Subject: Robot vacuum and mop with a self-emptying dock

Hello,

We sell floor-care appliances through retail chains, which judge us each year on returns. Most returns are for robots that get stuck, clog with hair or leave water on laminate. We want a robot that vacuums and mops, with a dock that charges and empties it. We expect to sell 50,000 sets a year.

The robot should be under 390 mm across its body and pass under furniture 110 mm off the floor. It must map rooms in the dark, feel contact round its whole front, drive at 0.25 m/s or more and cross 15 mm sills. It needs 2,400 Pa of suction and an hour's cleaning per charge. It carries 0.35 kg of dirt and water: at least 250 ml and 200 ml. No water may run out while it stands still. We also want UV-C light on the floor, dark as soon as a wheel hangs free.

The dock has a floor space of 270 by 270 mm and 400 mm of height with its lid shut. It runs on 230 V, rated 850 W. It should hold 2 litres of dirt and let the owner throw that away without meeting the dust. Robot and dock together should stay under 8 kg. Our existing 19 V adapter, with its 5.5 by 2.1 mm barrel plug, must charge the robot too.

Whatever clogs must come out by hand. A battery change may need a screwdriver. The set has to pass the household appliance safety standard, IEC 60335.

The maker is an injection moulder with a hand assembly line. It has no turning or milling for series parts, so please design around that.

Regards,
Product management, floor care

## Design

**What the house asks for**

Three load cases rule the robot. At a sill, a wheel may carry half the loaded robot, about 17 N. On a 15 mm step, a 68 mm wheel lifts that at a lever of 28 mm, so it needs 17 × 0.028 = 0.48 N m. At the dock, the tyres must push the tail into place. At rest, a full tank must not drip. An hour's cleaning sets the battery, and 110 mm of headroom sets everything above the deck.

**A disc with its bin at the tail**

The body is round, 350 mm across, with the wheels on its middle line 230 mm apart, so it can turn on the spot. A rubber strip on the bumper makes the length 351 mm.

The bin could drop in from above, but the mapping unit and fan are there, and its dirt would need a long duct to reach the dock. I put it in the rear rim, where it pulls straight out. Its middle holds dust: 9,300 mm² by 40 mm, less filter and link tube, is 0.3 litre. Its wings hold water: 2 × 3,200 mm² × 40 mm is 0.25 litre.

**Seeing in the dark**

A camera is flatter but blind at night. A turning laser head works in darkness and needs a clear view all round, so it stands in a turret 20 mm above the 80 mm deck. The total is 100 mm. A 5 to 1 round belt lets its motor lie beside it instead of under it.

The front half of the rim is a bumper with 4 mm of travel and a switch on each side. Behind its dark window are two wall sensors and a forward receiver for the dock's beacon.

**Wheels that push, climb and hang**

Each gear case is also the suspension arm and swings about its own motor. The axle lies 58.8 mm from that pivot, so 26 degrees gives 26 mm of drop. A spring pulls with about 14 N at 34 mm, which is 14 × 34 / 58.8 = 8 N at the tyre.

Four stages of 36 to 13 teeth give 58.8 to 1. At 85 rpm the robot drives at 0.30 m/s. The motor is limited to 0.6 A, about 14 mN m. Through the gears, at 75% efficiency, that is 0.6 N m against the 0.48 needed.

The last mesh then carries 0.6 / 0.0108 = 56 N. On a 13-tooth pinion of module 0.6, 3.5 mm wide, that is about 100 MPa, too much for acetal. That cluster is sintered steel and the output gear is glass-filled nylon; the earlier clusters stay acetal. The axle runs in two sintered bushes.

A switch above each arm reports a dropped wheel. The UV lamp's supply runs through both switches in series, so either hanging wheel darkens it.

**Dirt and air**

A fixed brush would press too hard on carpet and miss hollows. The 40 mm roller therefore floats in a frame that moves from 1.5 degrees down to 6 up, and a rubber bellows joins its spout to the bin. A 385 motor drives it through 7.7 to 1 at 1,240 rpm and 0.05 N m. A side brush at 150 rpm sweeps edges into its path. A screw would keep the owner from clearing it by hand, so two magnets in its hub hold the end of its steel shaft, with an estimated 6 N.

The bought 25 W blower is rated at 2,700 Pa. It draws through a filter hung on the bin's lid, so opening the lid also uncovers the dust.

**Water that stays put**

A gravity drip feed has a head whenever the tank holds water: 40 mm, or 0.4 kPa. Instead, two valves in the tank floors open only at 1.5 kPa, and a small air pump supplies that pressure. In a shut tank, air that warms by about 3 K would add the missing 1.1, so the fill plug has a 0.4 mm bleed hole. A drop caught in it holds back 4 × 0.072 / 0.0004 = 720 Pa, and the valves then feel 0.4 + 0.7 = 1.1 kPa. At 1.5 kPa air leaves the hole at no more than 50 m/s, which is 0.38 l/min of the pump's 0.5. The pump stays in the chassis, so the bin comes out without a hose. The mop plate hangs on magnets.

**Docking on its own weight**

A port in the tail's rear face would need the tyres to push against its seal throughout emptying. Under the tail, weight does it. The robot backs in, and a tongue under the bin climbs two 15 degree rails between cheeks that centre it from 7 mm either side. The tail rises 10.5 mm, the robot tilts 2 degrees, and the port settles on a foam seal while two pads settle on spring contacts. One position serves charging and emptying.

The bin's outlet is 14 by 44 mm and the riser's bore is 28 mm, both about 610 mm². Between them the dock's channel is tighter: 32 by 14 mm just before the riser, about 450 mm².

**The dock's tower**

A washable cup would meet the 2 litres, but the owner would tip out dust. A 2.7 litre bag with a closing collar avoids that. It sits above the 850 W motor, which draws air through it. The fan relay's coil runs through a switch that the bag presses, so the fan stays off without a bag.

The lower housing and bag chamber are flame-retardant ABS with 3 mm walls, and the motor carrier is flame-retardant glass-filled nylon.

**Battery and leads**

Cleaning takes about 52 W: fan 25, roller 13, wheels 8, the rest 6. Four cells (37 Wh) would last 43 minutes. Eight (75 Wh) last 86. An 8 A fuse covers 6 A with all drives at their limits. The pack charges at 1 A from the dock or the barrel jack.

Robot leads plug in round the main board's edge, with sleeved leads to the swinging arms. In the dock, the motor's mains cable is sheathed, and ribs guide the contacts' and beacon's leads away from it. The contacts stay dead until the dock board detects the robot.

**How the pieces are made**

At 50,000 a year nearly every plastic piece is moulded, mostly with 2 to 2.5 mm walls in the robot and 0.6 degrees of draft. Most tools open straight, with slides for window, vents, spout and hinge holes. The chassis is PC-ABS V0, outer covers are ABS, and the bin is polycarbonate.

With no turning available, the output shafts are cold headed, with a hexagon to drive and a knurl to hold the gear. Contacts are stamped and bent. Foam seals are die-cut, and tubes are sawn to length.

**Building and opening it**

Gearboxes, laser unit and bin are built aside. Into the chassis go sensors, caster, roller frame, brush drive and wheel arms, then fan, duct, board and laser, then bin, shell and bumper. Battery, roller and side brush go in from below. The dock is wired in its open lower housing before the bag chamber closes it.

For the owner, the bin unlatches, the filter pulls off its studs, the mop and the side brush pull off their magnets, and the roller's guard unsnaps. Four screws free the battery cover.

**Check against the brief**

The model that follows still lacks the changes named below for the UV-C lamp, clogging, the tank's vent and the dock's rails. All four hold up its release: the lamp can harm eyes, and clearing clogs by hand, keeping the water in and docking are musts in the brief.

- Robot size: met, 351 mm long and 100 mm high.
- Dock size: met, 225 by 237 mm over its band and 352.5 mm high.
- Mass: to be weighed. The estimate is 6.9 kg.
- Dirt and water: met, 0.3 and 0.25 litre, for a 0.35 kg load.
- Bag: met, 2.7 litres, with a closing collar.
- Speed: met, 0.30 m/s.
- Suction: met by the blower's 2,700 Pa rating; at the floor, to be tested.
- An hour's cleaning: 86 minutes on paper, to be tested. Recharging takes over five hours.
- 15 mm sills: to be tested. The torque is there, but a smooth edge would need a friction of 1.5, so the tyre's lugs must bite. Where their 2 mm doesn't, the climb fails: deeper lugs or a larger wheel have to be worked out before release.
- Mapping in the dark and contact round the front: to be tested, including glancing bumps.
- No water at rest: missed once the bleed hole clogs, and otherwise to be tested, also with a brim-full tank and with the bin tilted. A full tank and a drop in the bleed hole make 1.1 kPa, under the valves' 1.5. A full bin stood on its side can weep through that hole. Lime or dust can also shut it, and then 3 K of warming opens the valves again, so it has to be tested with hard water too. The plug needs a vent that passes air but neither weeps nor clogs, such as a water-repellent membrane, whose size has to be worked out.
- UV-C on the floor: met, by a 1 W module over an opening in the chassis.
- UV-C dark with a wheel hanging: missed for the caster, which has no switch. Both drive wheels are wired for it, but each arm meets its switch only in the last quarter of its drop, so the trip point is to be tested and, if it comes late, the switch moved nearer the arm. The caster needs a sprung stem, a third switch in that series, and skids that still lead a sill to its wheel when it hangs lower; the room for stem and switch, behind the beacon's receiver, has to be worked out.
- 230 V, 850 W: met by the motor's rating. The power supply adds about 3%, and IEC 60335-1 allows 15% over the rating.
- 19 V adapter: its plug fits, but the charger draws 16.8 × 1 / 19 = 0.9 A plus losses. You still have to tell us the adapter's current and polarity.
- Clogging parts out by hand: missed for the caster, whose stem and pin are pressed in, for the dock's channel, whose cover has six screws, and for the water valves, which lie behind a welded plate. Caster and caster wheel must snap out by hand, the channel's cover needs latches instead of screws, and the welded plate a pull-out plug under each valve, where only 1 mm of plate is left to grip it. Their shapes have to be worked out, and their hold and their seals tested. The side brush comes off by hand; the hold of its magnets is to be tested on rugs and cords.
- Battery change: met, with four screws.
- No turning or milling: met. The steel cluster is reamed.
- Charging and emptying in the dock: to be tested.
- IEC 60335: to be tested.

Two points stay open. With bin and tank full, the rails ask an estimated 6.1 N of the 6.7 N that the tyres grip in reverse. That leaves under a tenth on an estimate, so the rails must become flatter. The wheel springs also take so much of the weight that the mop keeps only about 1.2 N with an empty tank. If that cleans too little, they must be softer, which costs grip at the rails. Both need trials on real floors.

design.py (build123d, millimetres) builds the pieces and their assembly, and ends with product, the parts list, where each made piece names the folder of its shop programs. Its other words: bodies: what moves as one, the first standing still; joins: how the copies of a body hold; joints: a tree, each at 0 in the pose drawn; stops: copies that meet at the end of a range; couples: gears, screws, belts and cables; followers: pushed along until they touch; rolls: how it runs on the floor; springs: their two ends; cables: drawn only; order: each copy with the way it comes from, and how far; show: about six seconds of the product at work; along: threaded on before the wire is fixed; bends: pressed aside as the other moves; limbs: a latch, tab or flap that bends as part of its piece; yearly: how many are made in a year; spec: the ratings, loads, sizes and flows of such a product; drives: what moves each axis; tools: tool points with their payload. Part 1 of 5:

FILE: design.py
"""Robot vacuum and mop with its self-emptying dock: x forward, y left, z up, origin on the floor between the wheels."""

import math
from functools import cache

from build123d import *


# ---- Moulding and screws
WALL = 2.5
THIN = 2.0
DOCK_WALL = 3.0
DRAFT = 0.6
PRESS = 0.04  # on the diameter under a knurl; the knurl stands 0.1 higher and is not drawn
GRIP = 0.014  # likewise under a small pin's knurl
GLUE = 0.15  # play of a glued seat
PLAY = 0.2  # running clearance between mouldings
BIG, SMALL = 2.9, 2.2  # thread-forming screws
PILOT = {BIG: 2.3, SMALL: 1.7}
CLEAR = {BIG: 3.2, SMALL: 2.4}
BOSS = {BIG: 6.0, SMALL: 4.8}
HEAD = {BIG: (5.5, 2.4), SMALL: (4.2, 1.8)}
PAD_CORNER = 2.4  # of die-cut pads
PIN = 2.0  # dowel pins and locating pegs

# ---- Robot, outside
R = 175
FLOOR = 10  # ground clearance
DECK = FLOOR + WALL
RIM_LOW, SEAM, SHOULDER, TOP = 14, 21, 76, 80
RIM_R, PANEL_R, GROOVE_R, DECK_R = 171, 160, 164.5, 166
ROOF = TOP - WALL - 0.2  # top of the shell's deck, under the panel
SHELL_END, BUMPER_END, BUMP = -14, -6, 4
WINDOW_LOW, WINDOW_TOP, LOBE_LOW, LOBE_X, LOBE_Y = 34, 59, 26, (28, 46), 168.7
STRIP_Z, STRIP_ANGLE = (26.5, 31.5), 73
PORT_ANGLE, PORT_HALF, PORT_TOP = -118.5, 28.5, 48  # panel with the rocker and the jack
ROCKER_AT, JACK_AT, PORT_Z = -1.5, 15, 36
LABEL_ANGLES, LABEL_Z = (-108, -96), (23, 35)
TAB_ANGLES = range(-108, 181, 72)
KEY_X, KEY_Y, KEY_D, INSERT_W = 132, 13, 17, 24
KEY_SEAT, KEY_BAR = ROOF - 1.1, 1.5
TURRET = (52, 0)
TURRET_R, TURRET_TOP, DISC_D, SLOT_Z = 37.5, 100, 68, (83, 91)

# ---- Chassis layout
STEP_R, LEDGE_R, LEDGE = 153, 162, 16.3  # raised ledge that the bumper's retainer slides under
LEDGE_TOP = LEDGE + WALL
PEG_X, PEG_Y, BUMP_SPRING_Z, BUMP_SPRING_X = 159, 20, 23, 149
SILL, NOSE_RAMP_X = 18, 166  # the highest sill, and where the ramp under the nose begins
BUMP_SWITCH, LEVER_AT, LEVER_SWING = (150.3, 48), (5.4, -5.5), 16.5
RETAINER_R, RETAINER_END, RETAINER_ANGLES = 170, 91.9, (-72, -53, -27, 27, 53, 72)
RIB_ANGLES = (-66, -38, -10, 10, 38, 66)
CLIFF_R, CLIFF_ANGLES, CLIFF = 143, (-53, -19, 19, 53), (7, 14, 9)
WALL_SENSOR, NOSE_SENSOR = (35, 154), (143, 0)
BATTERY_X, BATTERY_Y, BATTERY_TOP, PLUG_BAY = (70, 109), (-80, 60), 50.2, ((77, 102), (-92, -81))
COVER_X, COVER_Y = (65.5, 113.5), (-48, 28)
COVER_SCREWS = [(x, y) for x in COVER_X for y in COVER_Y]
EXHAUST_ANGLE, EXHAUST_R, EXHAUST_Z = 110, 168.4, (28, 66)
SHELL_SCREWS = [(x, s * y) for x, y in ((-60, 124), (5, 156), (84, 42)) for s in (1, -1)]
SHELL_SEAT = 64
SPEAKER_AT, LAMP_AT, LAMP, PUMP_AT = (46, -22), (2, -24), (9, 28, 7), (50, -69)
BOARD_Z, BOARD_T = 60, 1.6
BOARD_OUTLINE = [(80, -100), (114, -100), (153, -36), (153, 36), (136, 64), (99, 64), (99, -52), (80, -52)]
BOARD_SCREWS = [*((x, s * y) for x, y in ((103.5, 40), (141, 28)) for s in (1, -1)), (113, -91.5)]
HANGING = {"pads": (99, -30, 180), "laser": (99, -13, 180), "speaker": (99, -2, 180), "lamp": (99, 5.5, 180), "fan": (99, 16, 180), "right drop": (101, -100, -90)}  # sockets under the board
SOCKETS = {  # the mouth's place on the board's edge, and the way it faces
    **HANGING, "battery": (90, -100, -90), "panel": (80, -76, 180), "roller": (80, -65.5, 180), "pump": (80, -57, 180), "left drop": (109, 64, 90), "brush": (129, 64, 90),
    "right wheel": (144.5, -50, -31.3), "left wheel": (144.5, 50, 31.3), "right sensors": (153, -16, 0), "nose": (153, 0, 0), "left sensors": (153, 16, 0)}

# ---- Gearing, shared by the wheels, the roller and the side brush
MODULE, PINION, GEAR, BACKLASH = 0.6, 13, 36, 0.12
FACE, STAGE, FIRST = 3.5, 4.0, 2.5  # tooth width, step from stage to stage, height of the first stage
CASE_R, CASE_WALL, CASE_LID = 13.9, 1.7, 2.2
JOURNAL, SEAT, HEX = 5, 4, 7  # output shafts: main journal, gear seat, driving head
BUSH = {JOURNAL: (8, 5), SEAT: (7, 3)}
PIN_BUSH, SPACER = (3, 3), (5.9, 0.4)  # bushes in the wheels' last cluster, and the tube that keeps the output gear off it
MOTORS = {300: (24.4, 12.3, 6, 1.2, 2.0, 8, 8.5, 2), 370: (24.4, 30.8, 6, 1.2, 2.0, 8, 8.5, 2), 385: (27.7, 37.8, 10, 2, 2.3, 10, 8, 2.5)}  # can, length, boss, its height, shaft, its length, screws' radius, thread
MOTOR_TAP = 3.6  # depth that the motors' screws may enter
WHEEL_TRAIN = dict(turns=(0, 0, 0, 0), teeth=(PINION,) * 4, motor=370, screws=[(x, y) for x in (22, 51.5) for y in (12.5, -12.5)])
ROLLER_TRAIN = dict(turns=(0, 0, 0), teeth=(PINION, PINION, GEAR), motor=385, screws=[(22, -12.5)])
BRUSH_TRAIN = dict(turns=(0, 30, 115, 190), teeth=(PINION,) * 4, motor=300, screws=[(6, -12.5), (37.5, 18), (-7.5, 13)])

# ---- Drive wheels
WHEEL_R, WHEEL_W, TRACK, HUB_R = 34, 17, 115, 29
ARM_Y, ARM_DROP, SLEEVE_R, STUB_D = 124.2, 26, 14.55, 8
WELL_X, WELL_Y = (-37, 74.5), (105, 147)
WELL_SCREWS = [(-44.5, 114), (-24, 154.5), (30, 97.5)]
LUG_R, LUG_W, LUG_Y, HOOK_X, ARM_ROOF = 34, 8, 141.6, -28, 49.85
ARM_SWITCH = (37.2, 135.5)

# ---- Roller
ROLLER_X, ROLLER_R, ROLLER_HALF, TUBE_D, TUBE_WALL = -42, 20, 78, 16, 1.5
TUB_R, TUB_HALF, TUB_LOW = 22, 80, 6
FRAME_X, FRAME_SINK, FRAME_LIFT, TRAIN_ANGLE, FRAME_SCREWS = 12, 1.5, 6, 28, (-70, -4)
FRAME_SEAT = (ROLLER_X, -45, ROLLER_R + TUB_R + THIN + 0.4)  # of the spring that presses the roller down
SADDLE_Y, CLAMP_X, STUB, OPENING = 77.6, 20, 4.4, ((-76, -9.5), (-97, 92))
SPOUT_X, SPOUT_HALF, SPOUT_Z = -69.5, 34, (22, 37)
BELLOWS_SEAT, BELLOWS_HALF, BELLOWS_T, BELLOWS_FOLD = -83, 43, 0.85, 4.8
BELLOWS_REACH, BELLOWS_FLARE = 1.5, 2  # of the free lip: past the bin's face, and out from the spout
HOOK_Y, TWIST, BLADES = 56, 44, range(23, 360, 90)
FOOT_R, FOOT_W, ROW_W, RIDGE_R = (9.6, 10.9), 2.8, 1.2, 12  # T foot of a bristle strip, its neck, and the ridge that holds it

# ---- Side brush, caster and fan
BRUSH_AT, BRUSH_R, BRUSH_TURN, BRUSH_BOX_Z, BRUSH_BOX_TURN = (102, 100), 85, 28, 25, 205
BRUSH_END = 7  # lower end of the side brush's shaft, which the hub's magnets hold
BRUSH_EARS = [(6, -20), (2, 38)]
CASTER_X, CASTER_R, CASTER_WHEEL, TRAIL, CASTER_TOP, SKID_Z = 131, 18.5, (20, 13), 6, 25, 3
FAN_AT, FAN_R, FAN_Z, FAN_INLET = (31, 33), 33, (30, 48.5), 30
FAN_EARS, FAN_SEAT = [(8, 1), (55, 64)], 40
DUCT_Z, DUCT_HALF = (52, 63.5), 60
DUCT_SCREWS = [(-80.5, 68), (-80.5, -68)]

# ---- Laser unit
LASER_Z, BELT_Z, BELT_D, ROTOR_PITCH, PULLEY_PITCH = 64.2, 70.5, 2, 25, 5
LASER_MOTOR, ROTOR_R, ROTOR_Z = (-8, -46), 30, 76
LASER_BEARING = (20, 32, 7)  # 6804
LASER_SCREWS = [(40, 24), (40, -24), (-32, -14), (-28, -56)]
DRIVER, DRIVER_Z, DRIVER_SCREWS = ((-16, 14), (-24, 9)), 59.4, [(-11, -20), (10, 5)]
CAP_Z, CAP_SCREW_R, CAP_ANGLES = 72.5, 42, (60, 170, 300)

# ---- Bin
BIN_FRONT, BIN_CORNER, BIN_ANGLE = -86, 103, 132
BIN_LOW, BIN_SEAM, BIN_DECK, BIN_TOP = DECK + PLAY, 44, 56.5, 63.5
LATCH_HALF, LATCH_Z, LATCH_FACE, LATCH_BACK, LATCH_TRAVEL = 14, (37, 60), -171.65, -161, 3
DUST_HALF, FILTER_X, FILTER_HALF = 60, (-142, -96), 50
HATCH_X, HATCH_HALF, FILTER_STUDS = (-145, -93.5), 57, [(x, y) for x in (-136, -102) for y in (53.5, -53.5)]
OUTLET_X, OUTLET_HALF = (-159, -145), 22  # emptying port
COLLAR_X, COLLAR_HALF, COLLAR_WALL, COLLAR_Z, COLLAR_SLOPE = (-161, -143.5), 24.5, 2.3, 6.6, 13  # inside of the port's collar, and its face's middle
SHOE_X, SHOE_HALF = (-169, -150.5), 35  # tongue that rides up the dock's rails
PAD_X, PAD_Y, PAD_Z, PAD_W, PAD_T, PAD_BEND = -136.5, 52, 4.5, 12, 0.4, 0.5  # charging pads
PAD_SCREWS = [(x, y) for x in (-120, -94) for y in (PAD_Y, -PAD_Y)]
LEAF_X, LEAF_Z, LEAF_T, LEAF_BEND = -78.6, (19, 40), 0.3, 1  # leaves that take the charge from the bin to the chassis
LID_HINGE, FILL_AT, VENT_AT, DRAIN_AT = (-89.6, 60), (-120, 88), (-84, 50), (-104, 76)
BLEED = 0.4  # hole in the fill plug that lets warmed air out of the tank
LINK_X, LINK_HALF, LINK_W, LINK_H, LINK_WALL, LINK_R = -151, 64, 10, 20, 1, 2  # flat tube between the water chambers
MOP_PEG, MOP_R, MOP_BACK, MAGNET_AT, MAGNET = (-120, 38), 142, -127, (-114, 68), (10, 1.5)
MOP_HEM = 14  # length of the cloth's taper

# ---- Dock, about its own middle
DOCK_X, DOCK_A, DOCK_B, DOCK_H, BULGE_R, CORNER_R = 217, 110, 116, 351, 450, 48
BAND_Z, BAND_PROUD, JOINT_Z = (170, 181), 2.4, (174.5, 176.5)
EAVE_FRONT, EAVE_BACK, RECESS_X, LINER_X = 135, 123, 2, -13
BASE_LOW, RAMP_FRONT, RAMP_BACK, STEP_TOP, BASE_TOP, COVE_R = 1, 2.5, 11.5, 14.5, 19, 10
BEACON_HALF, BEACON_Z, WEDGE_HALF, WEDGE_LOW = 74, (38, 112), 30, 62
RIPPLE_Z, RIPPLE_PROUD, RIPPLE_R = range(244, 329, 21), 1, 290
RIM_INSET, LID_INSET, LID_TOP, LAMP_Z, NOTCH_HALF = 9.5, 12, DOCK_H + 1.5, 145, 16
HINGE_X, HINGE_Z, HINGE_Y, LID_OPEN, LID_UNDER = 86, DOCK_H - 5.3, 36, 100, LID_TOP - DOCK_WALL
LID_PIN, KNUCKLE, FORK, FINGER = (3, 10), 4, 3, 16  # widths of the hinge's knuckle and ears, and reach of its stop
DOCKED_X, RAIL_X, RAIL_TOP, RAIL_SLOPE = -189, (-72, -26, -25), 20.4, 15  # the docked robot's middle; foot, crest and end of the rails that lift its tail
CHEEK_X, CHEEK_FLARE, CHEEK_H = (-44, -33), 6.7, 1.9  # cheeks that centre the tail
RISER_AT, RISER_D, RISER_GAP, ELBOW_Z = (55, 68), 32, 2, 300
DOCK_MOTOR, MOTOR_SEAT, CHAMBER_Z, CHAMBER_BACK, FLANGE_Z = (50, -22), 168, 212, 79, DOCK_H - 14
TOWERS = [(x, s * y) for x, y in ((-74, 78), (22, 90)) for s in (1, -1)]
BASE_SCREWS = [(18, -72), (84, -78), (92, 30), (42, 99)]
CHANNEL_SCREWS = [(-42, 31), (-42, -31), (10, -31), (77, 20), (55, 90), (33, 45)]
FEET = [(-50, 85), (-50, -85), (60, -94), (92, 56)]
CARRIER_R, CARRIER_Z, CARRIER_EARS, RIM_SCREWS = 43, 29, (60, 120, 270), [(x, y) for x in (-30, 30) for y in (107, -107)]
LINER_PEGS, LINER_SLOT, CORD_AT = [(y, z) for y in (-84, 84) for z in (30, 100)], 5.4, (45, 36)
CONTACT_X, CONTACT_Z, CONTACT_W, CONTACT_T, CONTACT_BEND = -18, 3, 8, 0.4, 2
SHELF_Z, SUPPLY_AT, CONTROL_AT, CONTROL, CONTROL_HOLES = 146, (-55, -38), (-55, 38), (56, 66), (23, 28)
CORD_D, CORD_SEAT = 6.2, (102.3, 105.4)  # H05VV-F 2 x 0.75, and flat faces for its bush
MOTOR_CABLE_D = 5.6  # H03VV-F 2 x 0.75, inside the housing
PLUG_AT = (140, 100)
DOCK_SOCKETS = {"supply": (0, -33, -90), "lamp": (-28, -12, 180), "contacts": (28, -8, 0), "beacon": (28, 8, 0), "bag": (-28, 12, 180)}


# ---------------------------------------------------------------- sketches and features
def sin(angle):
    return math.sin(math.radians(angle))


def cos(angle):
    return math.cos(math.radians(angle))


def tan(angle):
    return math.tan(math.radians(angle))


def polar(r, angle, about=(0, 0)):
    return about[0] + r * cos(angle), about[1] + r * sin(angle)


def both(x, y):
    """A place and its mirror image across the middle."""
    return [(x, y), (x, -y)]


def polygon(points, radius=0):
    """A face through the points, facing +z; a third number is that corner's own radius."""
    if sum(a[0] * b[1] - b[0] * a[1] for a, b in zip(points, [*points[1:], points[0]])) < 0:
        points = points[::-1]
    face = Face(Wire.make_polygon([p[:2] for p in points]))
    for p in points:
        if r := p[2] if len(p) > 2 else radius:
            face = face.fillet_2d(r, [face.vertices().sort_by_distance((*p[:2], 0))[0]])
    return face


def rect(xs, ys, radius=0, grow=0):
    (x0, x1), (y0, y1) = sorted(xs), sorted(ys)
    return polygon([(x0 - grow, y0 - grow), (x1 + grow, y0 - grow), (x1 + grow, y1 + grow), (x0 - grow, y1 + grow)], radius and radius + grow)


def about(middle, half):
    return middle - half, middle + half


def stadium(long, wide, at=(0, 0)):
    """A slot's outline that lies along y."""
    return hull([(at[0], at[1] + s * (long - wide) / 2, wide / 2) for s in (1, -1)])


def disc(d, at=(0, 0)):
    return Face(Wire.make_circle(d / 2, Plane((*at, 0))))


def hexagon(flats):
    return polygon([polar(flats / 2 / cos(30), 60 * k) for k in range(6)])


def hull(circles, grow=0):
    """The face inside a taut band round circles (x, y, radius)."""
    circles = [(x, y, r + grow) for x, y, r in circles]
    outer = [max(circles, key=lambda c: c[0] * cos(a + 0.3) + c[1] * sin(a + 0.3) + c[2]) for a in range(360)]
    ring = [c for c, before in zip(outer, outer[-1:] + outer) if c != before]
    pairs = list(zip(ring, ring[1:] + ring[:1]))
    normals = [math.degrees(math.atan2(b[1] - a[1], b[0] - a[0]) - math.acos((a[2] - b[2]) / math.dist(a[:2], b[:2]))) for a, b in pairs]
    edges = []
    for (a, b), start, end in zip(pairs, normals[-1:] + normals, normals):
        edges += [Edge.make_three_point_arc(*(polar(a[2], start + (end - start) % 360 * t, a) for t in (0, 0.5, 1))), Edge.make_line(polar(a[2], end, a), polar(b[2], end, b))]
    return Face(Wire(edges))


def prism(face, z0, z1, draft=DRAFT):
    """The face at z0, extruded to z1, narrowing by the draft (widening, if that is negative)."""
    way = (0, 0, 1 if z1 > z0 else -1)
    solid = Solid.extrude(face.face().moved(Pos(0, 0, z0)), (0, 0, z1 - z0))
    if not draft:
        return solid
    return solid.draft([f for f in solid.faces() if abs(f.normal_at().Z) < 0.5], Plane((0, 0, z0), z_dir=way), draft)


def block(xs, ys, zs):
    return prism(rect(xs, ys), *zs, 0)


def rod(at, d, z0, z1, draft=0):
    """A round pin or hole of diameter d at z0."""
    plane, length = Plane((*at, z0), x_dir=(1, 0, 0), z_dir=(0, 0, z1 - z0)), abs(z1 - z0)
    return Solid.make_cone(d / 2, d / 2 - length * tan(draft), length, plane) if draft else Solid.make_cylinder(d / 2, length, plane)


def rods(places, d, z0, z1, draft=0):
    return [rod(at, d, z0, z1, draft) for at in places]


def bore(at, d, z0, z1):
    """A moulded hole, d across at z1 and open toward z0."""
    return rod(at, d, z1, z0, -DRAFT)


def seat(at, d, z0, z1):
    """A moulded press seat for a part of diameter d, open toward z0."""
    return rod(at, d - PRESS + abs(z1 - z0) * tan(DRAFT), z0, z1, DRAFT)


def socket(at, d, z0, z1):
    """A moulded seat that a part of diameter d is glued into, open toward z0."""
    return bore(at, d + GLUE, z0, z1)


def spun(profile, start=0, end=360, at=(0, 0)):
    """A profile of (radius, z) points, revolved about z."""
    return Pos(*at) * Rot(0, 0, start) * Solid.revolve(Plane.XZ * polygon(profile), end - start, Axis.Z)


def across(face, y0, y1, draft=0):
    """A face drawn in x and z, extruded from y0 to y1."""
    return Plane.XZ * prism(face, -y0, -y1, draft)


def along(face, x0, x1, draft=0):
    """A face drawn in y and z, extruded from x0 to x1."""
    return Plane.YZ * prism(face, x0, x1, draft)


def rib(a, b, z0, z1, t=1.6):
    """A drafted rib from a to b, t thick at its free edge z1."""
    turn = math.degrees(math.atan2(b[1] - a[1], b[0] - a[0]))
    return Pos(*a) * Rot(0, 0, turn) * prism(rect((0, math.dist(a, b)), about(0, t / 2)), z1, z0, -DRAFT)


def cut(*solids):
    add(list(solids), mode=Mode.SUBTRACT)


def keep(solid):
    add(solid, mode=Mode.INTERSECT)


def pilots(places, z0, z1, screw=BIG):
    """Pilot holes that open at z0, with a lead-in."""
    way, r = math.copysign(1, z1 - z0), PILOT[screw] / 2 + 0.03
    cut(*(spun([(0, z0), (r + 0.3, z0), (r, z0 + way * 0.4), (r - lean(z1, z0), z1), (0, z1)], at=at) for at in places))


def bosses(places, z0, z1, screw=BIG, floor=None):
    """Screw bosses from their root z0 to z1, cored down to the root."""
    way = 1 if z1 > z0 else -1
    add(rods(places, BOSS[screw], z1, z0 - way * 0.3, -DRAFT))
    pilots(places, z1, z0 if floor is None else floor, screw)


def tower_room(at, z0, z1, through):
    """The cored room in a tower, open at its root."""
    way = 1 if z1 > z0 else -1
    return rod(at, 6.4 if through else 3.4, z1 - way * (WALL if through else 10), z0 - way * (WALL + 1), -DRAFT)


def towers(places, z0, z1, through=False):
    """Tall hollow posts: a screw passes through their end from inside, or is driven into it from outside."""
    add(rods(places, 9.6 if through else 6.4, z1, z0 - math.copysign(0.3, z1 - z0), -DRAFT))
    tower_holes(places, z0, z1, through)


def tower_holes(places, z0, z1, through):
    cut(*(tower_room(at, z0, z1, through) for at in places))
    if through:
        cut(*rods(places, CLEAR[BIG], z1, z1 - math.copysign(WALL, z1 - z0)))
    else:
        pilots(places, z1, z1 - math.copysign(10, z1 - z0))


def spring_peg(at, z0, z1):
    """A hollow peg inside the end of the roller frame's spring."""
    add(rod(at, 7.2, z0 - math.copysign(0.3, z1 - z0), z1) - rod(at, 4.4, z0, z1))


def lean(z, start=SEAM):
    """What the draft has taken off a wall between start and z."""
    return abs(z - start) * tan(DRAFT)


# ---------------------------------------------------------------- gears and gear cases
def teeth(count):
    """Outline of an involute spur gear, 20 degrees, with a tooth on +x."""
    pitch = MODULE * count / 2
    base, tip, root = pitch * cos(20), pitch + MODULE, pitch - 1.25 * MODULE

    def half(r):
        roll = math.acos(min(base / r, 1))
        return math.degrees((math.pi * MODULE / 2 - BACKLASH / 2) / 2 / pitch + tan(20) - math.radians(20) - math.tan(roll) + roll)

    edges = []
    for k in range(count):
        a = 360 * k / count
        rise, fall = ([polar(r, a + s * half(r)) for r in (root, pitch, tip)] for s in (-1, 1))
        edges += [Edge.make_three_point_arc(*rise), Edge.make_line(rise[2], fall[2]), Edge.make_three_point_arc(*fall[::-1]), Edge.make_line(fall[0], polar(root, a + 360 / count - half(root)))]
    return Face(Wire(edges))


def gear_wheel(bore):
    """The 36-tooth wheel, cored on its underside to a rim, a web and a hub."""
    add(prism(teeth(GEAR), 0, FACE, 0))
    cut(spun([(bore / 2 + 1.6, 0), (8.4, 0), (8.1, 1.7), (bore / 2 + 1.9, 1.7)]))


def make_motor_pinion(shaft=MOTORS[370][4]):
    with BuildPart() as p:
        add(prism(teeth(PINION), 0, FACE + 0.4, 0))
        cut(rod((0, 0), shaft - PRESS, 0, FACE + 0.4))
    return p.part


def make_roller_pinion():
    return make_motor_pinion(MOTORS[385][4])


def make_cluster_gear():
    with BuildPart() as p:
        gear_wheel(PIN + PLAY)
        add(prism(teeth(PINION), FACE, STAGE + FACE + 0.2, 0))
        cut(rod((0, 0), PIN + 0.12, 0, 2 * STAGE))
    return p.part


def make_final_cluster():
    """The wheels' last stage carries 56 N at the peak torque, which is too much for acetal. Its bore is reamed for two bushes."""
    with BuildPart() as p:
        add([prism(teeth(GEAR), 0, FACE, 0), prism(teeth(PINION), FACE, STAGE + FACE + 0.2, 0)])
        cut(rod((0, 0), PIN_BUSH[0], 0, 2 * STAGE))
    return p.part


def make_idler_gear():
    with BuildPart() as p:
        gear_wheel(PIN + PLAY)
        cut(rod((0, 0), PIN + 0.12, 0, FACE))
    return p.part


def make_output_gear():
    with BuildPart() as p:
        gear_wheel(SEAT)
        add(rod((0, 0), 7, FACE, FACE + 0.4))
        cut(rod((0, 0), SEAT - PRESS, 0, STAGE))
    return p.part


def layout(train):
    """Each axis of a gear train from the motor on: its place, its gear's height, and the turn that meshes its teeth."""
    axes, level = [((0, 0), FIRST, 0)], FIRST
    for k, (way, driver) in enumerate(zip(train["turns"], train["teeth"])):
        at, _, turn = axes[-1]
        level += STAGE if k and driver == PINION else 0
        axes.append((polar(MODULE * (driver + GEAR) / 2, way, at), level, way + 180 + 180 / GEAR + (way - turn) * driver / GEAR))
    return axes


def depth(train):
    """From the motor's face to the inside of the cover."""
    return layout(train)[-1][1] + FACE + 0.6


def case_outline(train, grow=0):
    return hull([(0, 0, CASE_R + 0.9)] + [(*at, CASE_R) for at, _, _ in layout(train)[1:]] + [(*at, 3.3) for at in train["screws"] + train.get("bolts", [])], grow)


def case_rings(train):
    """Motor screws, gear pins and the output axis."""
    axes = layout(train)
    return both(0, MOTORS[train["motor"]][6]), axes[1:-1], axes[-1][0]


def gear_case(train, bush):
    """An open tray: the motor bolts to its floor, and pins and a bush carry the gears."""
    motor, top = MOTORS[train["motor"]], depth(train)
    screws, pins, out = case_rings(train)
    add(prism(case_outline(train), top, 0))
    cut(prism(case_outline(train, -CASE_WALL), top, THIN))
    add([rod(at, 4.4, level - 0.15, 1, -DRAFT) for at, level, _ in pins])
    add(rod(out, BUSH[bush][0] + 3, 0.8 + BUSH[bush][1], 1, -DRAFT))
    bosses(train["screws"], THIN, top, SMALL)
    cut(rod((0, 0), motor[2] + 0.1, 0, THIN), *rods(screws, motor[7] + 0.3, 0, THIN), rod(out, bush + 1, 0, 1))
    cut(seat(out, BUSH[bush][0], 0.8 + BUSH[bush][1], 0.8), *(bore(at, PIN + 0.03, top, 0.7) for at, _, _ in pins))
    for at in train.get("bolts", []):
        add(rod(at, BOSS[SMALL], top, 1, -DRAFT))
        cut(bore(at, CLEAR[SMALL], top, 0))


def gear_cover(train, bush, reach=0):
    """The tray's lid, drawn where it sits, with a dust lip and spacers for the gears; reach lengthens its bearing boss."""
    top = depth(train)
    _, pins, out = case_rings(train)
    end = top + reach + BUSH[bush][1] + 0.95
    add(prism(case_outline(train), top, top + CASE_LID))
    add(prism(case_outline(train, -CASE_WALL - 0.1), top, top - 0.4, 0) - prism(case_outline(train, -CASE_WALL - 1.2), top, top - 0.4, 0))
    screws = train["screws"] + train.get("bolts", [])
    cut(*rods(screws, BOSS[SMALL] + 1.6, top - 1, top), *rods([at for at, _, _ in layout(train)[-2:]], 2 * CASE_R - 3, top - 1, top))
    for (at, level, _), driver in zip(pins, train["teeth"][1:]):
        add(rod(at, 4.4, level + FACE + 0.15 + (STAGE + 0.2 if driver == PINION else 0), top + 1, -DRAFT))
        add(rod(at, 4.4, top + 1, top + CASE_LID + 1.2))  # cap that shuts the pin in
    add(rod(out, BUSH[bush][0] + 3.4, end, top + 1, -DRAFT))
    cut(*rods(screws, CLEAR[SMALL], top, top + CASE_LID), *(bore(at, PIN + 0.03, 0, top + CASE_LID + 0.1) for at, _, _ in pins))
    cut(cover_seat(train, bush, reach), rod(out, bush + 1, end - 1, end))


def cover_seat(train, bush, reach=0):
    return bore(layout(train)[-1][0], BUSH[bush][0] - 2 * PRESS, depth(train), depth(train) + reach + BUSH[bush][1])


def shaft_profile(journal, seat, head):
    """Output shaft from the underside of its head: main journal, then the knurled gear seat."""
    return [(0, -head), (4.1, -head), (4.1, 0), (JOURNAL / 2, 0), (JOURNAL / 2, journal - 0.9), (SEAT / 2, journal), (SEAT / 2, journal + seat - 0.4), (SEAT / 2 - 0.3, journal + seat), (0, journal + seat)]


def output_shaft(journal, seat, head):
    with BuildPart() as p:
        add(spun(shaft_profile(journal, seat, head)))
        keep(prism(hexagon(HEX), -head, journal + seat, 0))
    return p.part


ROLLER_MOTOR = polar(layout(ROLLER_TRAIN)[-1][0][0], TRAIN_ANGLE, (ROLLER_X, ROLLER_R))
ROLLER_BOX = Plane((ROLLER_MOTOR[0], -TUB_HALF - THIN, ROLLER_MOTOR[1]), x_dir=(-cos(TRAIN_ANGLE), 0, -sin(TRAIN_ANGLE)), z_dir=(0, -1, 0))
ROLLER_TRAIN["bolts"] = [tuple(ROLLER_BOX.to_local_coords(Vector(x, 0, ROLLER_R)))[:2] for x in FRAME_SCREWS]
BRUSH_BOX = Pos(*BRUSH_AT, BRUSH_BOX_Z + CASE_LID + depth(BRUSH_TRAIN)) * Rot(0, 0, BRUSH_BOX_TURN) * Rot(180, 0, 0) * Pos(*(-v for v in layout(BRUSH_TRAIN)[-1][0]))
BRUSH_POSTS = [tuple((BRUSH_BOX * Pos(*at)).position)[:2] for at in BRUSH_EARS]
BRUSH_REACH = BRUSH_BOX_Z + CASE_LID - 10.8 - BUSH[JOURNAL][1] - 0.95
ARM = layout(WHEEL_TRAIN)[-1][0][0]  # from the arm's pivot to the axle
ARMS = {side: Plane((ARM, s * ARM_Y, WHEEL_R), x_dir=(-1, 0, 0), z_dir=(0, s, 0)).location for side, s in (("left", 1), ("right", -1))}
AXLE_HEAD = -(ARM_Y - TRACK + WHEEL_W / 2) + 4  # the heads' undersides, measured from each motor's face
ROLLER_HEAD = -4.5
BRUSH_HEAD = depth(BRUSH_TRAIN) + CASE_LID + BRUSH_BOX_Z - 10.5
AXLE = (layout(WHEEL_TRAIN)[-1][1] - AXLE_HEAD, 7, 3)
ROLLER_SHAFT = (layout(ROLLER_TRAIN)[-1][1] - ROLLER_HEAD, 7, 3.5)
BRUSH_SHAFT = (BRUSH_HEAD - depth(BRUSH_TRAIN) + 0.2, depth(BRUSH_TRAIN) - 1, 3.5)


SPACER_Z = (0.8 + BUSH[JOURNAL][1] + PLAY, layout(WHEEL_TRAIN)[-1][1])


def make_axle_spacer():
    return ring(SPACER[0], SPACER[0] - 2 * SPACER[1], SPACER_Z[1] - SPACER_Z[0])


def make_wheel_axle():
    return output_shaft(*AXLE)


def make_roller_shaft():
    return output_shaft(*ROLLER_SHAFT)


def make_brush_shaft():
    return output_shaft(*BRUSH_SHAFT)


# ---------------------------------------------------------------- chassis
WIDE = (-200, 200)
TRAY_R = R - 4.2


def bin_plan(grow=0):
    """The bin from above, run on past the rim."""
    x, y = polar(R, BIN_ANGLE)
    slope = (y - BIN_CORNER) / (BIN_FRONT - x)
    side = lambda at: BIN_CORNER + slope * (BIN_FRONT - at) + grow * math.hypot(1, slope)
    front = BIN_FRONT + grow
    return polygon([(front, -side(front)), (front, side(front)), (-190, side(-190)), (-190, -side(-190))])


def well_plan(side, grow=0):
    return rect(WELL_X, [side * y for y in WELL_Y], 3.8, grow)


def arm_saddles(side=1):
    """The wheel arm's two bearings, each half in the chassis and half in the housing."""
    return [across(disc(d, (ARM, WHEEL_R)), side * (y - 3), side * (y + 3)) for d, y in ((2 * SLEEVE_R - 0.1, WELL_Y[0]), (STUB_D + PLAY, WELL_Y[1]))]


@cache
def chassis_blank():
    """The underside: a bevelled rim behind the axle, and in front a step under the bumper, bevelled to ride up on sills."""
    rear = spun([(0, FLOOR), (STEP_R + 3, FLOOR), (R - 0.6, RIM_LOW), (R - 0.4, LEDGE), (R - 0.5, SEAM), (R - 0.5, TOP), (0, TOP)])
    front = spun([(0, FLOOR), (STEP_R - 5, FLOOR), (STEP_R - 0.03, RIM_LOW + 1), (STEP_R, LEDGE), (R, LEDGE), (R, TOP), (0, TOP)])
    return (rear & block((-200, SHELL_END), WIDE, WIDE)) + front.intersect(block((SHELL_END, 200), WIDE, WIDE))


@cache
def chassis_tray():
    rear = spun([(0, DECK), (STEP_R + 3, DECK), (TRAY_R - 0.1, RIM_LOW + 1.5), (TRAY_R, SEAM), (0, SEAM)])
    front = spun([(0, DECK), (STEP_R - 6, DECK), (STEP_R - WALL - 0.05, RIM_LOW + 2), (STEP_R - WALL, LEDGE_TOP), (R + 5, LEDGE_TOP), (R + 5, SEAM), (0, SEAM)])
    return (rear & block((-200, SHELL_END - WALL), WIDE, WIDE)) + front.intersect(block((SHELL_END - WALL, 200), WIDE, WIDE))


def chassis_posts():
    """Towers as (places, root, end, whether the screw comes from below)."""
    laser = [(TURRET[0] + x, y) for x, y in LASER_SCREWS]
    return [(SHELL_SCREWS[:4], DECK, SHELL_SEAT, True), (SHELL_SCREWS[4:], BATTERY_TOP + WALL, SHELL_SEAT, True), ([p for at in WELL_SCREWS for p in both(*at)], DECK, WHEEL_R, False),
            (laser[2:], DECK, LASER_Z, False), (BOARD_SCREWS[2:], DECK, BOARD_Z, False), (FAN_EARS, DECK, FAN_SEAT, False), (DUCT_SCREWS, DECK, DUCT_Z[0], False)]


def battery_plan(grow=0):
    """The well, and at its end a bay for the pack's lead and plug."""
    return (rect(BATTERY_X, BATTERY_Y, 2, grow) + rect(PLUG_BAY[0], (PLUG_BAY[1][0], 0), 2, grow)).face()


def cover_plan(grow=0):
    """The battery cover, with an ear for each screw."""
    return (battery_plan(grow) + [hull([(x, y, 4) for x in COVER_X], grow) for y in COVER_Y]).face()


def battery_lead_notch():
    """The battery lead and its plug pass through the plug bay's end."""
    return prism(rect(about(sum(PLUG_BAY[0]) / 2, 7), (PLUG_BAY[1][0] - 4, PLUG_BAY[1][1] - 3)), BATTERY_TOP - 12, BATTERY_TOP + WALL + 0.1, -DRAFT)


def chassis_rooms():
    """What opens to the underside: battery well with its plug bay, cover recess, caster well, wheel wells, and the windows under the spring noses."""
    return [prism(battery_plan(), BATTERY_TOP, FLOOR, -DRAFT), prism(cover_plan(0.5), FLOOR + 4, FLOOR, -DRAFT),
            bore((CASTER_X, 0), 2 * CASTER_R + 1.4, FLOOR, CASTER_TOP), *(prism(well_plan(s), WHEEL_R, FLOOR, -DRAFT) for s in (1, -1)),
            *(block((BUMP_SPRING_X, PEG_X + WALL), about(y, 2.2), (FLOOR, BUMP_SPRING_Z - 1.6)) for y in (PEG_Y, -PEG_Y))]


def holder(at, size, z, turn=0):
    """A low frame that a sensor's foot is set into with hot-melt."""
    place = Pos(*at) * Rot(0, 0, turn)
    add(place * prism(rect(about(0, size[0] / 2), about(0, size[1] / 2), 0.3, 1.4), z + 2.8, z - 0.2, 0))
    cut(place * block(about(0, (size[0] + GLUE) / 2), about(0, (size[1] + GLUE) / 2), (z, z + 2.8)))


def pegs(at, z):
    """Two pegs for a lever switch."""
    add(rods([(at[0], at[1] + s * 3.25) for s in (1, -1)], PIN - GLUE, z - 0.5, z + 2.9))


SPEAKER_HOLES = [SPEAKER_AT, *(polar(r, a, SPEAKER_AT) for r, step in ((4.5, 60), (9, 30)) for a in range(0, 360, step))]
PORT = Plane((0, 0, 0), x_dir=(*polar(1, PORT_ANGLE + 90), 0), z_dir=(*polar(1, PORT_ANGLE), 0)).location  # x along the rim, y up, z outward


def make_chassis():
    with BuildPart() as p:
        add(rod((0, 0), 2 * R, FLOOR, SEAM) & block((-200, SHELL_END), WIDE, WIDE))
        add(rod((0, 0), 2 * LEDGE_R, FLOOR, SEAM))
        add([prism(rect((150, PEG_X + 4.2), about(y, 4.2), 1), LEDGE, LEDGE_TOP, 0) for y in (PEG_Y, -PEG_Y)])
        add([prism(rect(about(x, CLIFF[1] / 2), about(y, CLIFF[0] / 2), 0.3, 1.4), LEDGE, LEDGE_TOP, 0) for x, y in both(*WALL_SENSOR)])
        cut(chassis_tray())
        # Lip that locates the shell
        add([spun([(TRAY_R, SEAM - 0.1), (R - WALL - 0.2, SEAM - 0.1), (R - WALL - 0.2, SEAM + 2.5), (TRAY_R, SEAM + 2.5)], *angles) for angles in ((98, 129), (-106, -98))])
        # Bin bay, with ledges for the bin, a seat for the roller's bellows and slots for the charging leaves
        add(prism(bin_plan(2.7), DUCT_Z[0], FLOOR, -DRAFT) & rod((0, 0), 2 * (R - 2.4), FLOOR, TOP, DRAFT))
        cut(prism(bin_plan(1.1), DUCT_Z[0], DECK), prism(bin_plan(0.68), FLOOR, DECK, 0) - rod((0, 0), 2 * 150, 0, DECK), block((-190, BIN_FRONT + 0.68), about(0, 96), (0, DECK)))
        add(rib((BIN_FRONT + 1.9, VENT_AT[0] - 7), (BIN_FRONT + 1.9, VENT_AT[0] + 7), DUCT_Z[0] - 1, VENT_AT[1] + 4, 1.4))
        add(prism(rect((BELLOWS_SEAT - 1, BELLOWS_SEAT + 1.8), about(0, BELLOWS_HALF + 3)), DUCT_Z[0], DECK - 0.3, -DRAFT))
        cut(prism(rect((-90, BELLOWS_SEAT), about(0, BELLOWS_HALF + 0.4)), DECK + 1, DUCT_Z[0], -DRAFT), prism(rect((-90, -80), about(0, SPOUT_HALF + 3.5)), SPOUT_Z[0] - 3.5, DUCT_Z[0], -DRAFT))
        cut(*(prism(rect((-90, -80), about(y, CONTACT_W / 2 + 0.3)), LEAF_Z[0] - 1, DUCT_Z[0], -DRAFT) for y in (PAD_Y, -PAD_Y)))
        bosses(both(LEAF_X, PAD_Y), DECK, LEAF_Z[0], SMALL)
        cut(along(polygon([(VENT_AT[0] + s * w, z, r) for s, w, z, r in ((1, 3.2, 58, 0), (-1, 3.2, 58, 0), (-1, 3.05, VENT_AT[1] - 3, 2.9), (1, 3.05, VENT_AT[1] - 3, 2.9))]), -90, -80))
        # Battery, caster and wheel wells
        add([prism(battery_plan(WALL), BATTERY_TOP + WALL, FLOOR, -DRAFT), prism(cover_plan(WALL + 0.6), FLOOR + 4 + WALL, FLOOR, -DRAFT)])
        add([rod((CASTER_X, 0), 2 * (CASTER_R + 0.7 + WALL), CASTER_TOP + WALL, FLOOR, -DRAFT), rod((CASTER_X, 0), 8, CASTER_TOP + 11, CASTER_TOP, -DRAFT)])
        add([prism(well_plan(s, WALL), WHEEL_R, FLOOR, -DRAFT) for s in (1, -1)])
        add(rods(COVER_SCREWS, BOSS[SMALL], FLOOR + 11.5, FLOOR + 4, -DRAFT))
        # Abutments and noses for the bumper's springs
        add([rib((BUMP_SPRING_X - 1.2, s * 6), (BUMP_SPRING_X - 1.2, s * 27), FLOOR, BUMP_SPRING_Z + 4, 2.2) for s in (1, -1)])
        add([block((BUMP_SPRING_X - 1, BUMP_SPRING_X + 3), about(y, 1.4), (BUMP_SPRING_Z - 1.6, BUMP_SPRING_Z + 1.3)) for y in (PEG_Y, -PEG_Y)])
        for places, root, end, through in chassis_posts():
            add(rods(places, 9.6 if through else 6.4, end, root - WALL, -DRAFT))
        # Stays behind the side panel
        add([Rot(0, 0, PORT_ANGLE) * rib((161, y), (167.4, y), FLOOR, 40, 1.8) for y in (PORT_HALF + 1, -PORT_HALF - 1)])
        keep(chassis_blank())
        cut(*chassis_rooms())
        for places, root, end, through in chassis_posts():
            tower_holes(places, root, end, through)
        cut(rod((CASTER_X, 0), SEAT - PRESS, CASTER_TOP, CASTER_TOP + 9), battery_lead_notch())
        pilots(COVER_SCREWS, FLOOR + 4, FLOOR + 10.3, SMALL)
        cut(*arm_saddles(), *arm_saddles(-1))
        # Roller opening, with saddles and rests for the frame
        cut(prism(rect(*OPENING, 3), 0, DECK, 0))
        add([rib((FRAME_X - 5.5, y), (CLAMP_X - 1.5, y), DECK - 0.3, ROLLER_R, 3) for y in (SADDLE_Y, -SADDLE_Y)])
        add([rib((-7.5, s * 78.5), (-7.5, s * 81.8), DECK - 0.3, ROLLER_R - 3 - (FRAME_X + 8.7) * tan(FRAME_SINK), 2.4) for s in (1, -1)])
        cut(*(across(disc(STUB + PLAY, (FRAME_X, ROLLER_R)), *about(y, 3.4)) for y in (SADDLE_Y, -SADDLE_Y)))
        bosses(both(CLAMP_X, SADDLE_Y), DECK, ROLLER_R, SMALL)
        # Side brush drive, boards and laser
        bosses(BRUSH_POSTS[:1], DECK, BRUSH_BOX_Z)
        bosses(BRUSH_POSTS[1:], LEDGE_TOP, BRUSH_BOX_Z, floor=LEDGE + 1.2)
        cut(rod(BRUSH_AT, 12.4, 0, LEDGE))
        bosses([(TURRET[0] + x, y) for x, y in LASER_SCREWS[:2]], BATTERY_TOP + WALL, LASER_Z)
        bosses(BOARD_SCREWS[:2], BATTERY_TOP + WALL, BOARD_Z, floor=BATTERY_TOP + 1.4)
        # Sensors, lamp, speaker and pump
        for at, size, turn in [*((polar(CLIFF_R, a), CLIFF, a) for a in CLIFF_ANGLES), (LAMP_AT, LAMP, 0)]:
            holder(at, size, DECK, turn)
            cut(Pos(*at) * Rot(0, 0, turn) * block(about(0, size[0] / 2 - 1), about(0, size[1] / 2 - 1), (0, DECK)))
        for at in both(*WALL_SENSOR):
            holder(at, CLIFF, LEDGE_TOP, 90)
        holder(NOSE_SENSOR, CLIFF, CASTER_TOP + WALL)
        for at in both(*BUMP_SWITCH):
            pegs(at, LEDGE_TOP)
        for at, d in ((SPEAKER_AT, 28), (PUMP_AT, 15)):
            add(rod(at, d + 3, DECK - 0.2, DECK + 2.8))
            cut(rod(at, d + GLUE, DECK, DECK + 2.8))
        cut(*rods(SPEAKER_HOLES, 3, 0, DECK))
    return p.part


def make_battery_cover():
    """Its two rails lie in the pack's round corners and lead the pack's weight to the four screws."""
    with BuildPart() as p:
        add(prism(cover_plan(0.25), FLOOR, FLOOR + THIN, 0))
        for x, edge, inward in zip(COVER_X, BATTERY_X, (1, -1)):
            add(rib((edge + inward * 1.1, BATTERY_Y[0] + 2), (edge + inward * 1.1, BATTERY_Y[1] - 2), FLOOR + 1, FLOOR + 6.5, 1.4))
            add([prism(hull([(x, y, 4), (x + inward * 2, y, 4)]), FLOOR + THIN, FLOOR + 4, 0) for y in COVER_Y])
        cut(*rods(COVER_SCREWS, 4.8, FLOOR, FLOOR + THIN), *rods(COVER_SCREWS, CLEAR[SMALL], FLOOR, FLOOR + 4))
    return p.part


def pad_path():
    """The charging pad's strip as (x, z) corners of its underside: a ramp, the pad, a run under the water plate, and a tab up the bin's front."""
    run, front = PLATE_Z - PAD_T, BIN_FRONT + PAD_T
    return [(PAD_X - 12, run), (PAD_X - 4.5, PAD_Z), (PAD_X + 4, PAD_Z), (PAD_X + 6.5, run), (front, run), (front, LEAF_Z[1] + 3)]


def strip(path, t, radius):
    """Section of a bent strip whose right-hand face follows the path, with the same inside radius at each bend."""
    ways = [math.degrees(math.atan2(b[1] - a[1], b[0] - a[0])) for a, b in zip(path, path[1:])]
    near, far = [], []
    for at, a, b in zip(path, ways[:1] + ways, ways + ways[-1:]):
        turn = (b - a + 180) % 360 - 180
        near.append((*at, turn and radius + t * (turn > 0)))
        far.append((*polar(t / cos(turn / 2), a + 90 + turn / 2, at), turn and radius + t * (turn < 0)))
    return polygon(near + far[::-1])


def make_charging_pad():
    with BuildPart() as p:
        add(across(strip(pad_path(), PAD_T, PAD_BEND), -PAD_W / 2, PAD_W / 2))
        cut(*rods([(x, 0) for x, _ in PAD_SCREWS[::2]], CLEAR[SMALL], PLATE_Z - 1, PLATE_Z + 1))
    return p.part


LEAF_FREE = 4  # degrees that it is bent further than it sits: 1.5 at the crest, 0.9 N


def leaf_path():
    """The bin contact's strip as (x, z) corners, from its tip over the crest to its foot."""
    crest, (foot, top) = BIN_FRONT + PAD_T - 0.1, LEAF_Z
    return [(crest + 2.7, top + 4), (crest, top), (LEAF_X - 4, foot), (LEAF_X + 4, foot)]


def make_bin_contact():
    with BuildPart() as p:
        add(across(strip(leaf_path(), LEAF_T, LEAF_BEND), -CONTACT_W / 2, CONTACT_W / 2))
        cut(rod((LEAF_X, 0), CLEAR[SMALL], LEAF_Z[0] - 1, LEAF_Z[0] + 1))
    return p.part


# ---------------------------------------------------------------- shell, panel and bumper
def wall_r(z, inset=0):
    return R - inset - (z - SEAM) * tan(DRAFT)


def wall_ring(z0, z1, outer, inner, start=0, end=360):
    """A band of the side wall, between two depths under its face."""
    return spun([(wall_r(z0, outer), z0), (wall_r(z1, outer), z1), (wall_r(z1, inner), z1), (wall_r(z0, inner), z0)], start, end)


@cache
def shell_body():
    """The outside of the upper shell: the rear rim and the deck under the panel."""
    rim = spun([(0, SEAM), (R, SEAM), (wall_r(SHOULDER), SHOULDER, 2), (RIM_R, TOP, 2), (GROOVE_R + 1, TOP), (GROOVE_R - 2, ROOF), (0, ROOF)])
    return (rim & prism(rect((-200, SHELL_END + 0.3), WIDE), SEAM, TOP + 1)) + rod((0, 0), 2 * (GROOVE_R - 2), ROOF - WALL, ROOF)


def bin_gate(gap=0):
    """The opening for the bin, seen from behind."""
    half = polar(R, BIN_ANGLE)[1] + gap
    return along(polygon([(-half - 0.5, 0), (half + 0.5, 0), (half - 0.2, BIN_TOP + gap, 6), (0.2 - half, BIN_TOP + gap, 6)]), -200, BIN_FRONT + 1)


def port_gate(gap=0):
    return prism(polygon([(-PORT_HALF - 0.5 - gap, SEAM), (PORT_HALF + 0.5 + gap, SEAM), (PORT_HALF + gap, PORT_TOP + gap, 1.5), (-PORT_HALF - gap, PORT_TOP + gap, 1.5)]), 160, 180, 0)


def vents():
    """Exhaust slots in the left wall."""
    return [across(rect(about(x, 7), about(z, 1.3), 1.2), 140, 200) for x in (-76, -58, -40) for z in range(32, 63, 6)]

def make_upper_shell():
    with BuildPart() as p:
        add(shell_body())
        room = spun([(0, SEAM), (R - WALL, SEAM), (wall_r(SHOULDER - 1, WALL), SHOULDER - 1), (RIM_R - 1, ROOF), (GROOVE_R + 2, ROOF), (GROOVE_R - 1, ROOF - WALL), (0, ROOF - WALL)])
        cut(room - [prism(rect((SHELL_END - 2.6, 0), (s * 167.6, s * 180)), TOP, SEAM) for s in (1, -1)])
        add(rod((0, 0), 2 * DECK_R, ROOF - WALL, ROOF) & block((SHELL_END - 1, 200), WIDE, WIDE))
        # Tongues that close the gap behind the bumper's ends
        add([rib((SHELL_END - 1.2, y), (BUMPER_END + 3, y), SEAM, SHOULDER - 2, 1.2) for y in (170, -170)])
        cut(bin_gate(0.6), PORT * port_gate(0.15), *vents())
        bosses(SHELL_SCREWS, ROOF - WALL, SHELL_SEAT)
        spring_peg(FRAME_SEAT[:2], ROOF - WALL, ROOF - WALL - 2.8)
        # Ribs that carry the exhaust foam behind the vents
        add([Rot(0, 0, EXHAUST_ANGLE) * rib((EXHAUST_R, y), (R - 4.4, y), ROOF + 0.2, EXHAUST_Z[0], 1.6) for y in about(0, EXHAUST_FOAM[0] / 2 - 1.5)])
        # Ribs that stiffen the deck
        add([Rot(0, 0, a) * rib((r, 0), (158, 0), ROOF - 1, ROOF - WALL - 2.5, 1.3) for r, angles in ((104, (-40, -20, 20, 40)), (72, (-63, 63)), (24, range(100, 261, 20))) for a in angles if a != 180])
        # Ribs that hold the bin down, catches for the panel's tabs, and bridges across the groove at the rear ones
        add([rib((-146, y), (-100, y), ROOF - 1, BIN_TOP + 0.3, 1.3) for y in (40, -40)])
        for a in TAB_ANGLES:
            add(Rot(0, 0, a) * rib((PANEL_R + 1.1, -5.5), (PANEL_R + 1.1, 5.5), ROOF - 1, 70, 1.6))
            if cos(a) < 0:
                add(Rot(0, 0, a) * prism(rect((PANEL_R + 0.3, GROOVE_R + 1.5), about(0, 4.5)), ROOF - 0.5, TOP - 0.2))
            cut(Rot(0, 0, a) * block((PANEL_R - 3, PANEL_R + 0.2), about(0, 4.4), (ROOF - WALL, TOP)))
        cut(rod(TURRET, 2 * TURRET_R + 0.6, ROOF - WALL, TOP), prism(key_plan(-1), ROOF - WALL, TOP, 0), prism(key_plan(2.7), KEY_SEAT, TOP, 0))
        cut(*rods([polar(CAP_SCREW_R, a, TURRET) for a in CAP_ANGLES], 5, ROOF - WALL, TOP))
    return p.part


def key_plan(grow=0):
    return stadium(2 * KEY_Y + INSERT_W + 2 * grow, INSERT_W + 2 * grow, (KEY_X, 0))


def make_top_panel():
    with BuildPart() as p:
        add(spun([(0, ROOF), (PANEL_R, ROOF), (PANEL_R, TOP, 1.2), (0, TOP)]))
        cut(spun([(0, ROOF), (TURRET_R + 2, ROOF), (TURRET_R + 2, TOP - 1), (TURRET_R + 3, TOP), (0, TOP)], at=TURRET), prism(key_plan(0.15), ROOF, TOP, 0))
        tab = across(polygon([(PANEL_R - 1.5, TOP - 0.8), (PANEL_R - 0.05, TOP - 0.8), (PANEL_R + 0.1, 69.9), (PANEL_R + 0.75, 69.9), (PANEL_R + 0.75, 69.3), (PANEL_R - 0.2, 67.3), (PANEL_R - 1.2, 67.3)]), -5, 5)
        add([Rot(0, 0, a) * (tab & prism(rect((150, 170), about(0, 4)), TOP, 66)) for a in TAB_ANGLES])
    return p.part


def make_key_insert():
    with BuildPart() as p:
        add([prism(key_plan(2.5), KEY_SEAT, ROOF, 0), prism(key_plan(), ROOF, TOP + 0.2, 0)])
        cut(prism(key_plan(-1.8), KEY_SEAT, TOP - 1, 0), block(WIDE, about(0, KEY_BAR + 0.1), (KEY_SEAT, ROOF)), *rods(both(KEY_X, KEY_Y), KEY_D, ROOF, TOP + 1))
    return p.part


def make_key_pair():
    """Two keys, each on an arm that bends; the bar between them lies in the insert's notches."""
    with BuildPart() as p:
        add([block(about(KEY_X, INSERT_W / 2 + 2.5), about(0, KEY_BAR), (KEY_SEAT, ROOF)), block(about(KEY_X, 2), about(0, KEY_Y), (KEY_SEAT, KEY_SEAT + 0.8))])
        add(rods(both(KEY_X, KEY_Y), KEY_D - 0.7, KEY_SEAT, TOP + 0.2, DRAFT))
        cut(*rods(both(KEY_X, KEY_Y), KEY_D - 3, KEY_SEAT, TOP - 1, DRAFT))
        add(rods(both(KEY_X, KEY_Y), 2.8, BOARD_Z + BOARD_T + 5.2, TOP - 0.5, -DRAFT))
    return p.part


def port_pocket(grow=0):
    return rect((ROCKER_AT - 8, JACK_AT + 8), about(PORT_Z, 10), 1.5, grow)


PORT_FACE = R - 6


def make_side_panel():
    """Built with z pointing out of the rim."""
    with BuildPart() as p:
        add(PORT.inverse() * wall_ring(SEAM, PORT_TOP, 0.1, WALL + 0.2, PORT_ANGLE - 15, PORT_ANGLE + 15) & port_gate())
        flanges = PORT.inverse() * wall_ring(SEAM, PORT_TOP, WALL + 0.15, WALL + 1.8, PORT_ANGLE - 15, PORT_ANGLE + 15)
        add([flanges & block((s * (PORT_HALF - 2.5), s * (PORT_HALF + 4)), WIDE, WIDE) for s in (1, -1)])
        add(prism(port_pocket(1.6), PORT_FACE - 1.8, R - 2.1, -1))
        cut(prism(port_pocket(), PORT_FACE, R + 1, -1))
        cut(block(about(ROCKER_AT, 8.5 / 2), about(PORT_Z, 13.5 / 2), (160, R)), rod((JACK_AT, PORT_Z), 8.2, 160, R))  # cut-outs for a 15 x 10.5 rocker and an M8 jack
    return p.part


@cache
def bumper_body():
    return spun([(0, SEAM), (R, SEAM), (wall_r(SHOULDER), SHOULDER, 2), (RIM_R, TOP, 2), (0, TOP)]) & prism(rect((BUMPER_END - 0.3, 200), WIDE), SEAM, TOP + 1)


def window_band(gap=0, back=0, reach=230):
    """The bumper's opening, which flares outward: a band that drops at each end for the wall sensor."""
    def flare(low, top):
        return spun([(R - 4, low + 0.4), (R + 1, low - 0.1), (reach, low - 0.1), (reach, top + 0.1), (R + 1, top + 0.1), (R - 4, top - 0.4)], -90, 90)

    lobes = [flare(LOBE_LOW - gap, WINDOW_LOW + 2) & block((0, LOBE_X[1] + gap), (s * back, s * reach), WIDE) for s in (1, -1)]
    return (flare(WINDOW_LOW - gap, WINDOW_TOP + gap) + lobes) & prism(rect((LOBE_X[0] - gap, reach + 9), about(0, reach + 9)), SEAM, TOP)


def make_bumper():
    with BuildPart() as p:
        add(bumper_body())
        cut(spun([(0, SEAM), (R - WALL, SEAM), (wall_r(SHOULDER - 1, WALL), SHOULDER - 1), (RIM_R - 0.6, TOP - WALL), (GROOVE_R, TOP - WALL + 0.4), (GROOVE_R, TOP - 1), (GROOVE_R + 1, TOP), (0, TOP)]))
        cut(window_band(0.15))
        # Bars that carry the window, and bosses for the retainer
        bar = across(polygon([(R - WALL - 1, SEAM + 1), (wall_r(SEAM + 1, WALL - 0.03), SEAM + 1), (wall_r(TOP - 2, WALL - 0.03), TOP - 2), (RIM_R - 0.5, TOP - 2)]), -3, 3) & prism(rect((160, 180), about(0, 1.3)), TOP, SEAM)
        add([Rot(0, 0, a) * bar for a in RIB_ANGLES])
        lug = prism(polygon([(RETAINER_R - 2.4, -2.3, 2), (R - WALL + 0.05, -2.3), (R - WALL + 0.05, 2.3), (RETAINER_R - 2.4, 2.3, 2)]), SEAM + 9, SEAM)
        add([Rot(0, 0, a) * lug for a in RETAINER_ANGLES])
        pilots([polar(RETAINER_R, a) for a in RETAINER_ANGLES], SEAM, SEAM + 8, SMALL)
    return p.part


def make_bumper_window():
    with BuildPart() as p:
        add(wall_ring(SEAM, TOP, 0, WALL - 0.15, -90, 90))
        keep(window_band(back=LOBE_Y))  # the lobes' flat backs slide past the bumper's wall
        cut(prism(rect((LOBE_X[1], 70), WIDE), WINDOW_LOW - 0.1, SEAM, -DRAFT))
        add([prism(rect((LOBE_X[1] - 8, LOBE_X[1]), (s * LOBE_Y, s * (LOBE_Y + 1.2))), LOBE_LOW + 0.3, WINDOW_LOW - 0.1) for s in (1, -1)])  # blunt tips
    return p.part


def make_bumper_strip():
    with BuildPart() as p:
        add(wall_ring(*STRIP_Z, -1.2, 0, -STRIP_ANGLE, STRIP_ANGLE))
    return p.part


def retainer_wells():
    return [bore(polar(RETAINER_R, a), 4.5, RIM_LOW, SEAM - WALL) for a in RETAINER_ANGLES]


def nose_ramp(lift=0):
    """What the ramp under the nose takes away; lifted, the wall over it too."""
    return across(polygon([(NOSE_RAMP_X, RIM_LOW - 1), (NOSE_RAMP_X, RIM_LOW + lift), (2 * R - NOSE_RAMP_X, 2 * SILL - RIM_LOW + lift), (2 * R - NOSE_RAMP_X, RIM_LOW - 1)]), -70, 70)


def make_bumper_retainer():
    """The black foot of the bumper: its flange runs under the chassis' ledge, its pegs take the springs, and its nose rides up on sills."""
    with BuildPart() as p:
        inner, top = STEP_R + BUMP, LEDGE - 0.3
        add(spun([(inner, RIM_LOW), (R - 0.1, RIM_LOW, 1), (R, SEAM), (R - WALL, SEAM), (R - WALL - 0.1, top), (inner, top)], -RETAINER_END, RETAINER_END))
        add(nose_ramp(THIN) & rod((0, 0), 2 * (R - 1.5), RIM_LOW + 1, SEAM) & block((PEG_X + BUMP + 4.6, R), WIDE, WIDE))
        cut(nose_ramp())
        screws = [polar(RETAINER_R, a) for a in RETAINER_ANGLES]
        add(rods(screws, 7, SEAM, top - 0.5, -DRAFT))
        cut(*retainer_wells(), *rods(screws, CLEAR[SMALL], SEAM - WALL, SEAM))
        for s in (1, -1):
            add(prism(rect((PEG_X, PEG_X + WALL - 0.1), about(s * PEG_Y, 1.9)), BUMP_SPRING_Z + 3.5, top - 0.5, -DRAFT))
            add(rib((161, s * 49), (161, s * 57), top - 0.5, LEDGE_TOP + 6, 2))
    return p.part


# ---------------------------------------------------------------- wheel modules
def lug_edge(z):
    """Where the spring lug's rear edge lies at height z when the wheel has dropped."""
    return ARM - (z - WHEEL_R) * tan(ARM_DROP) - LUG_W / 2 / cos(ARM_DROP)
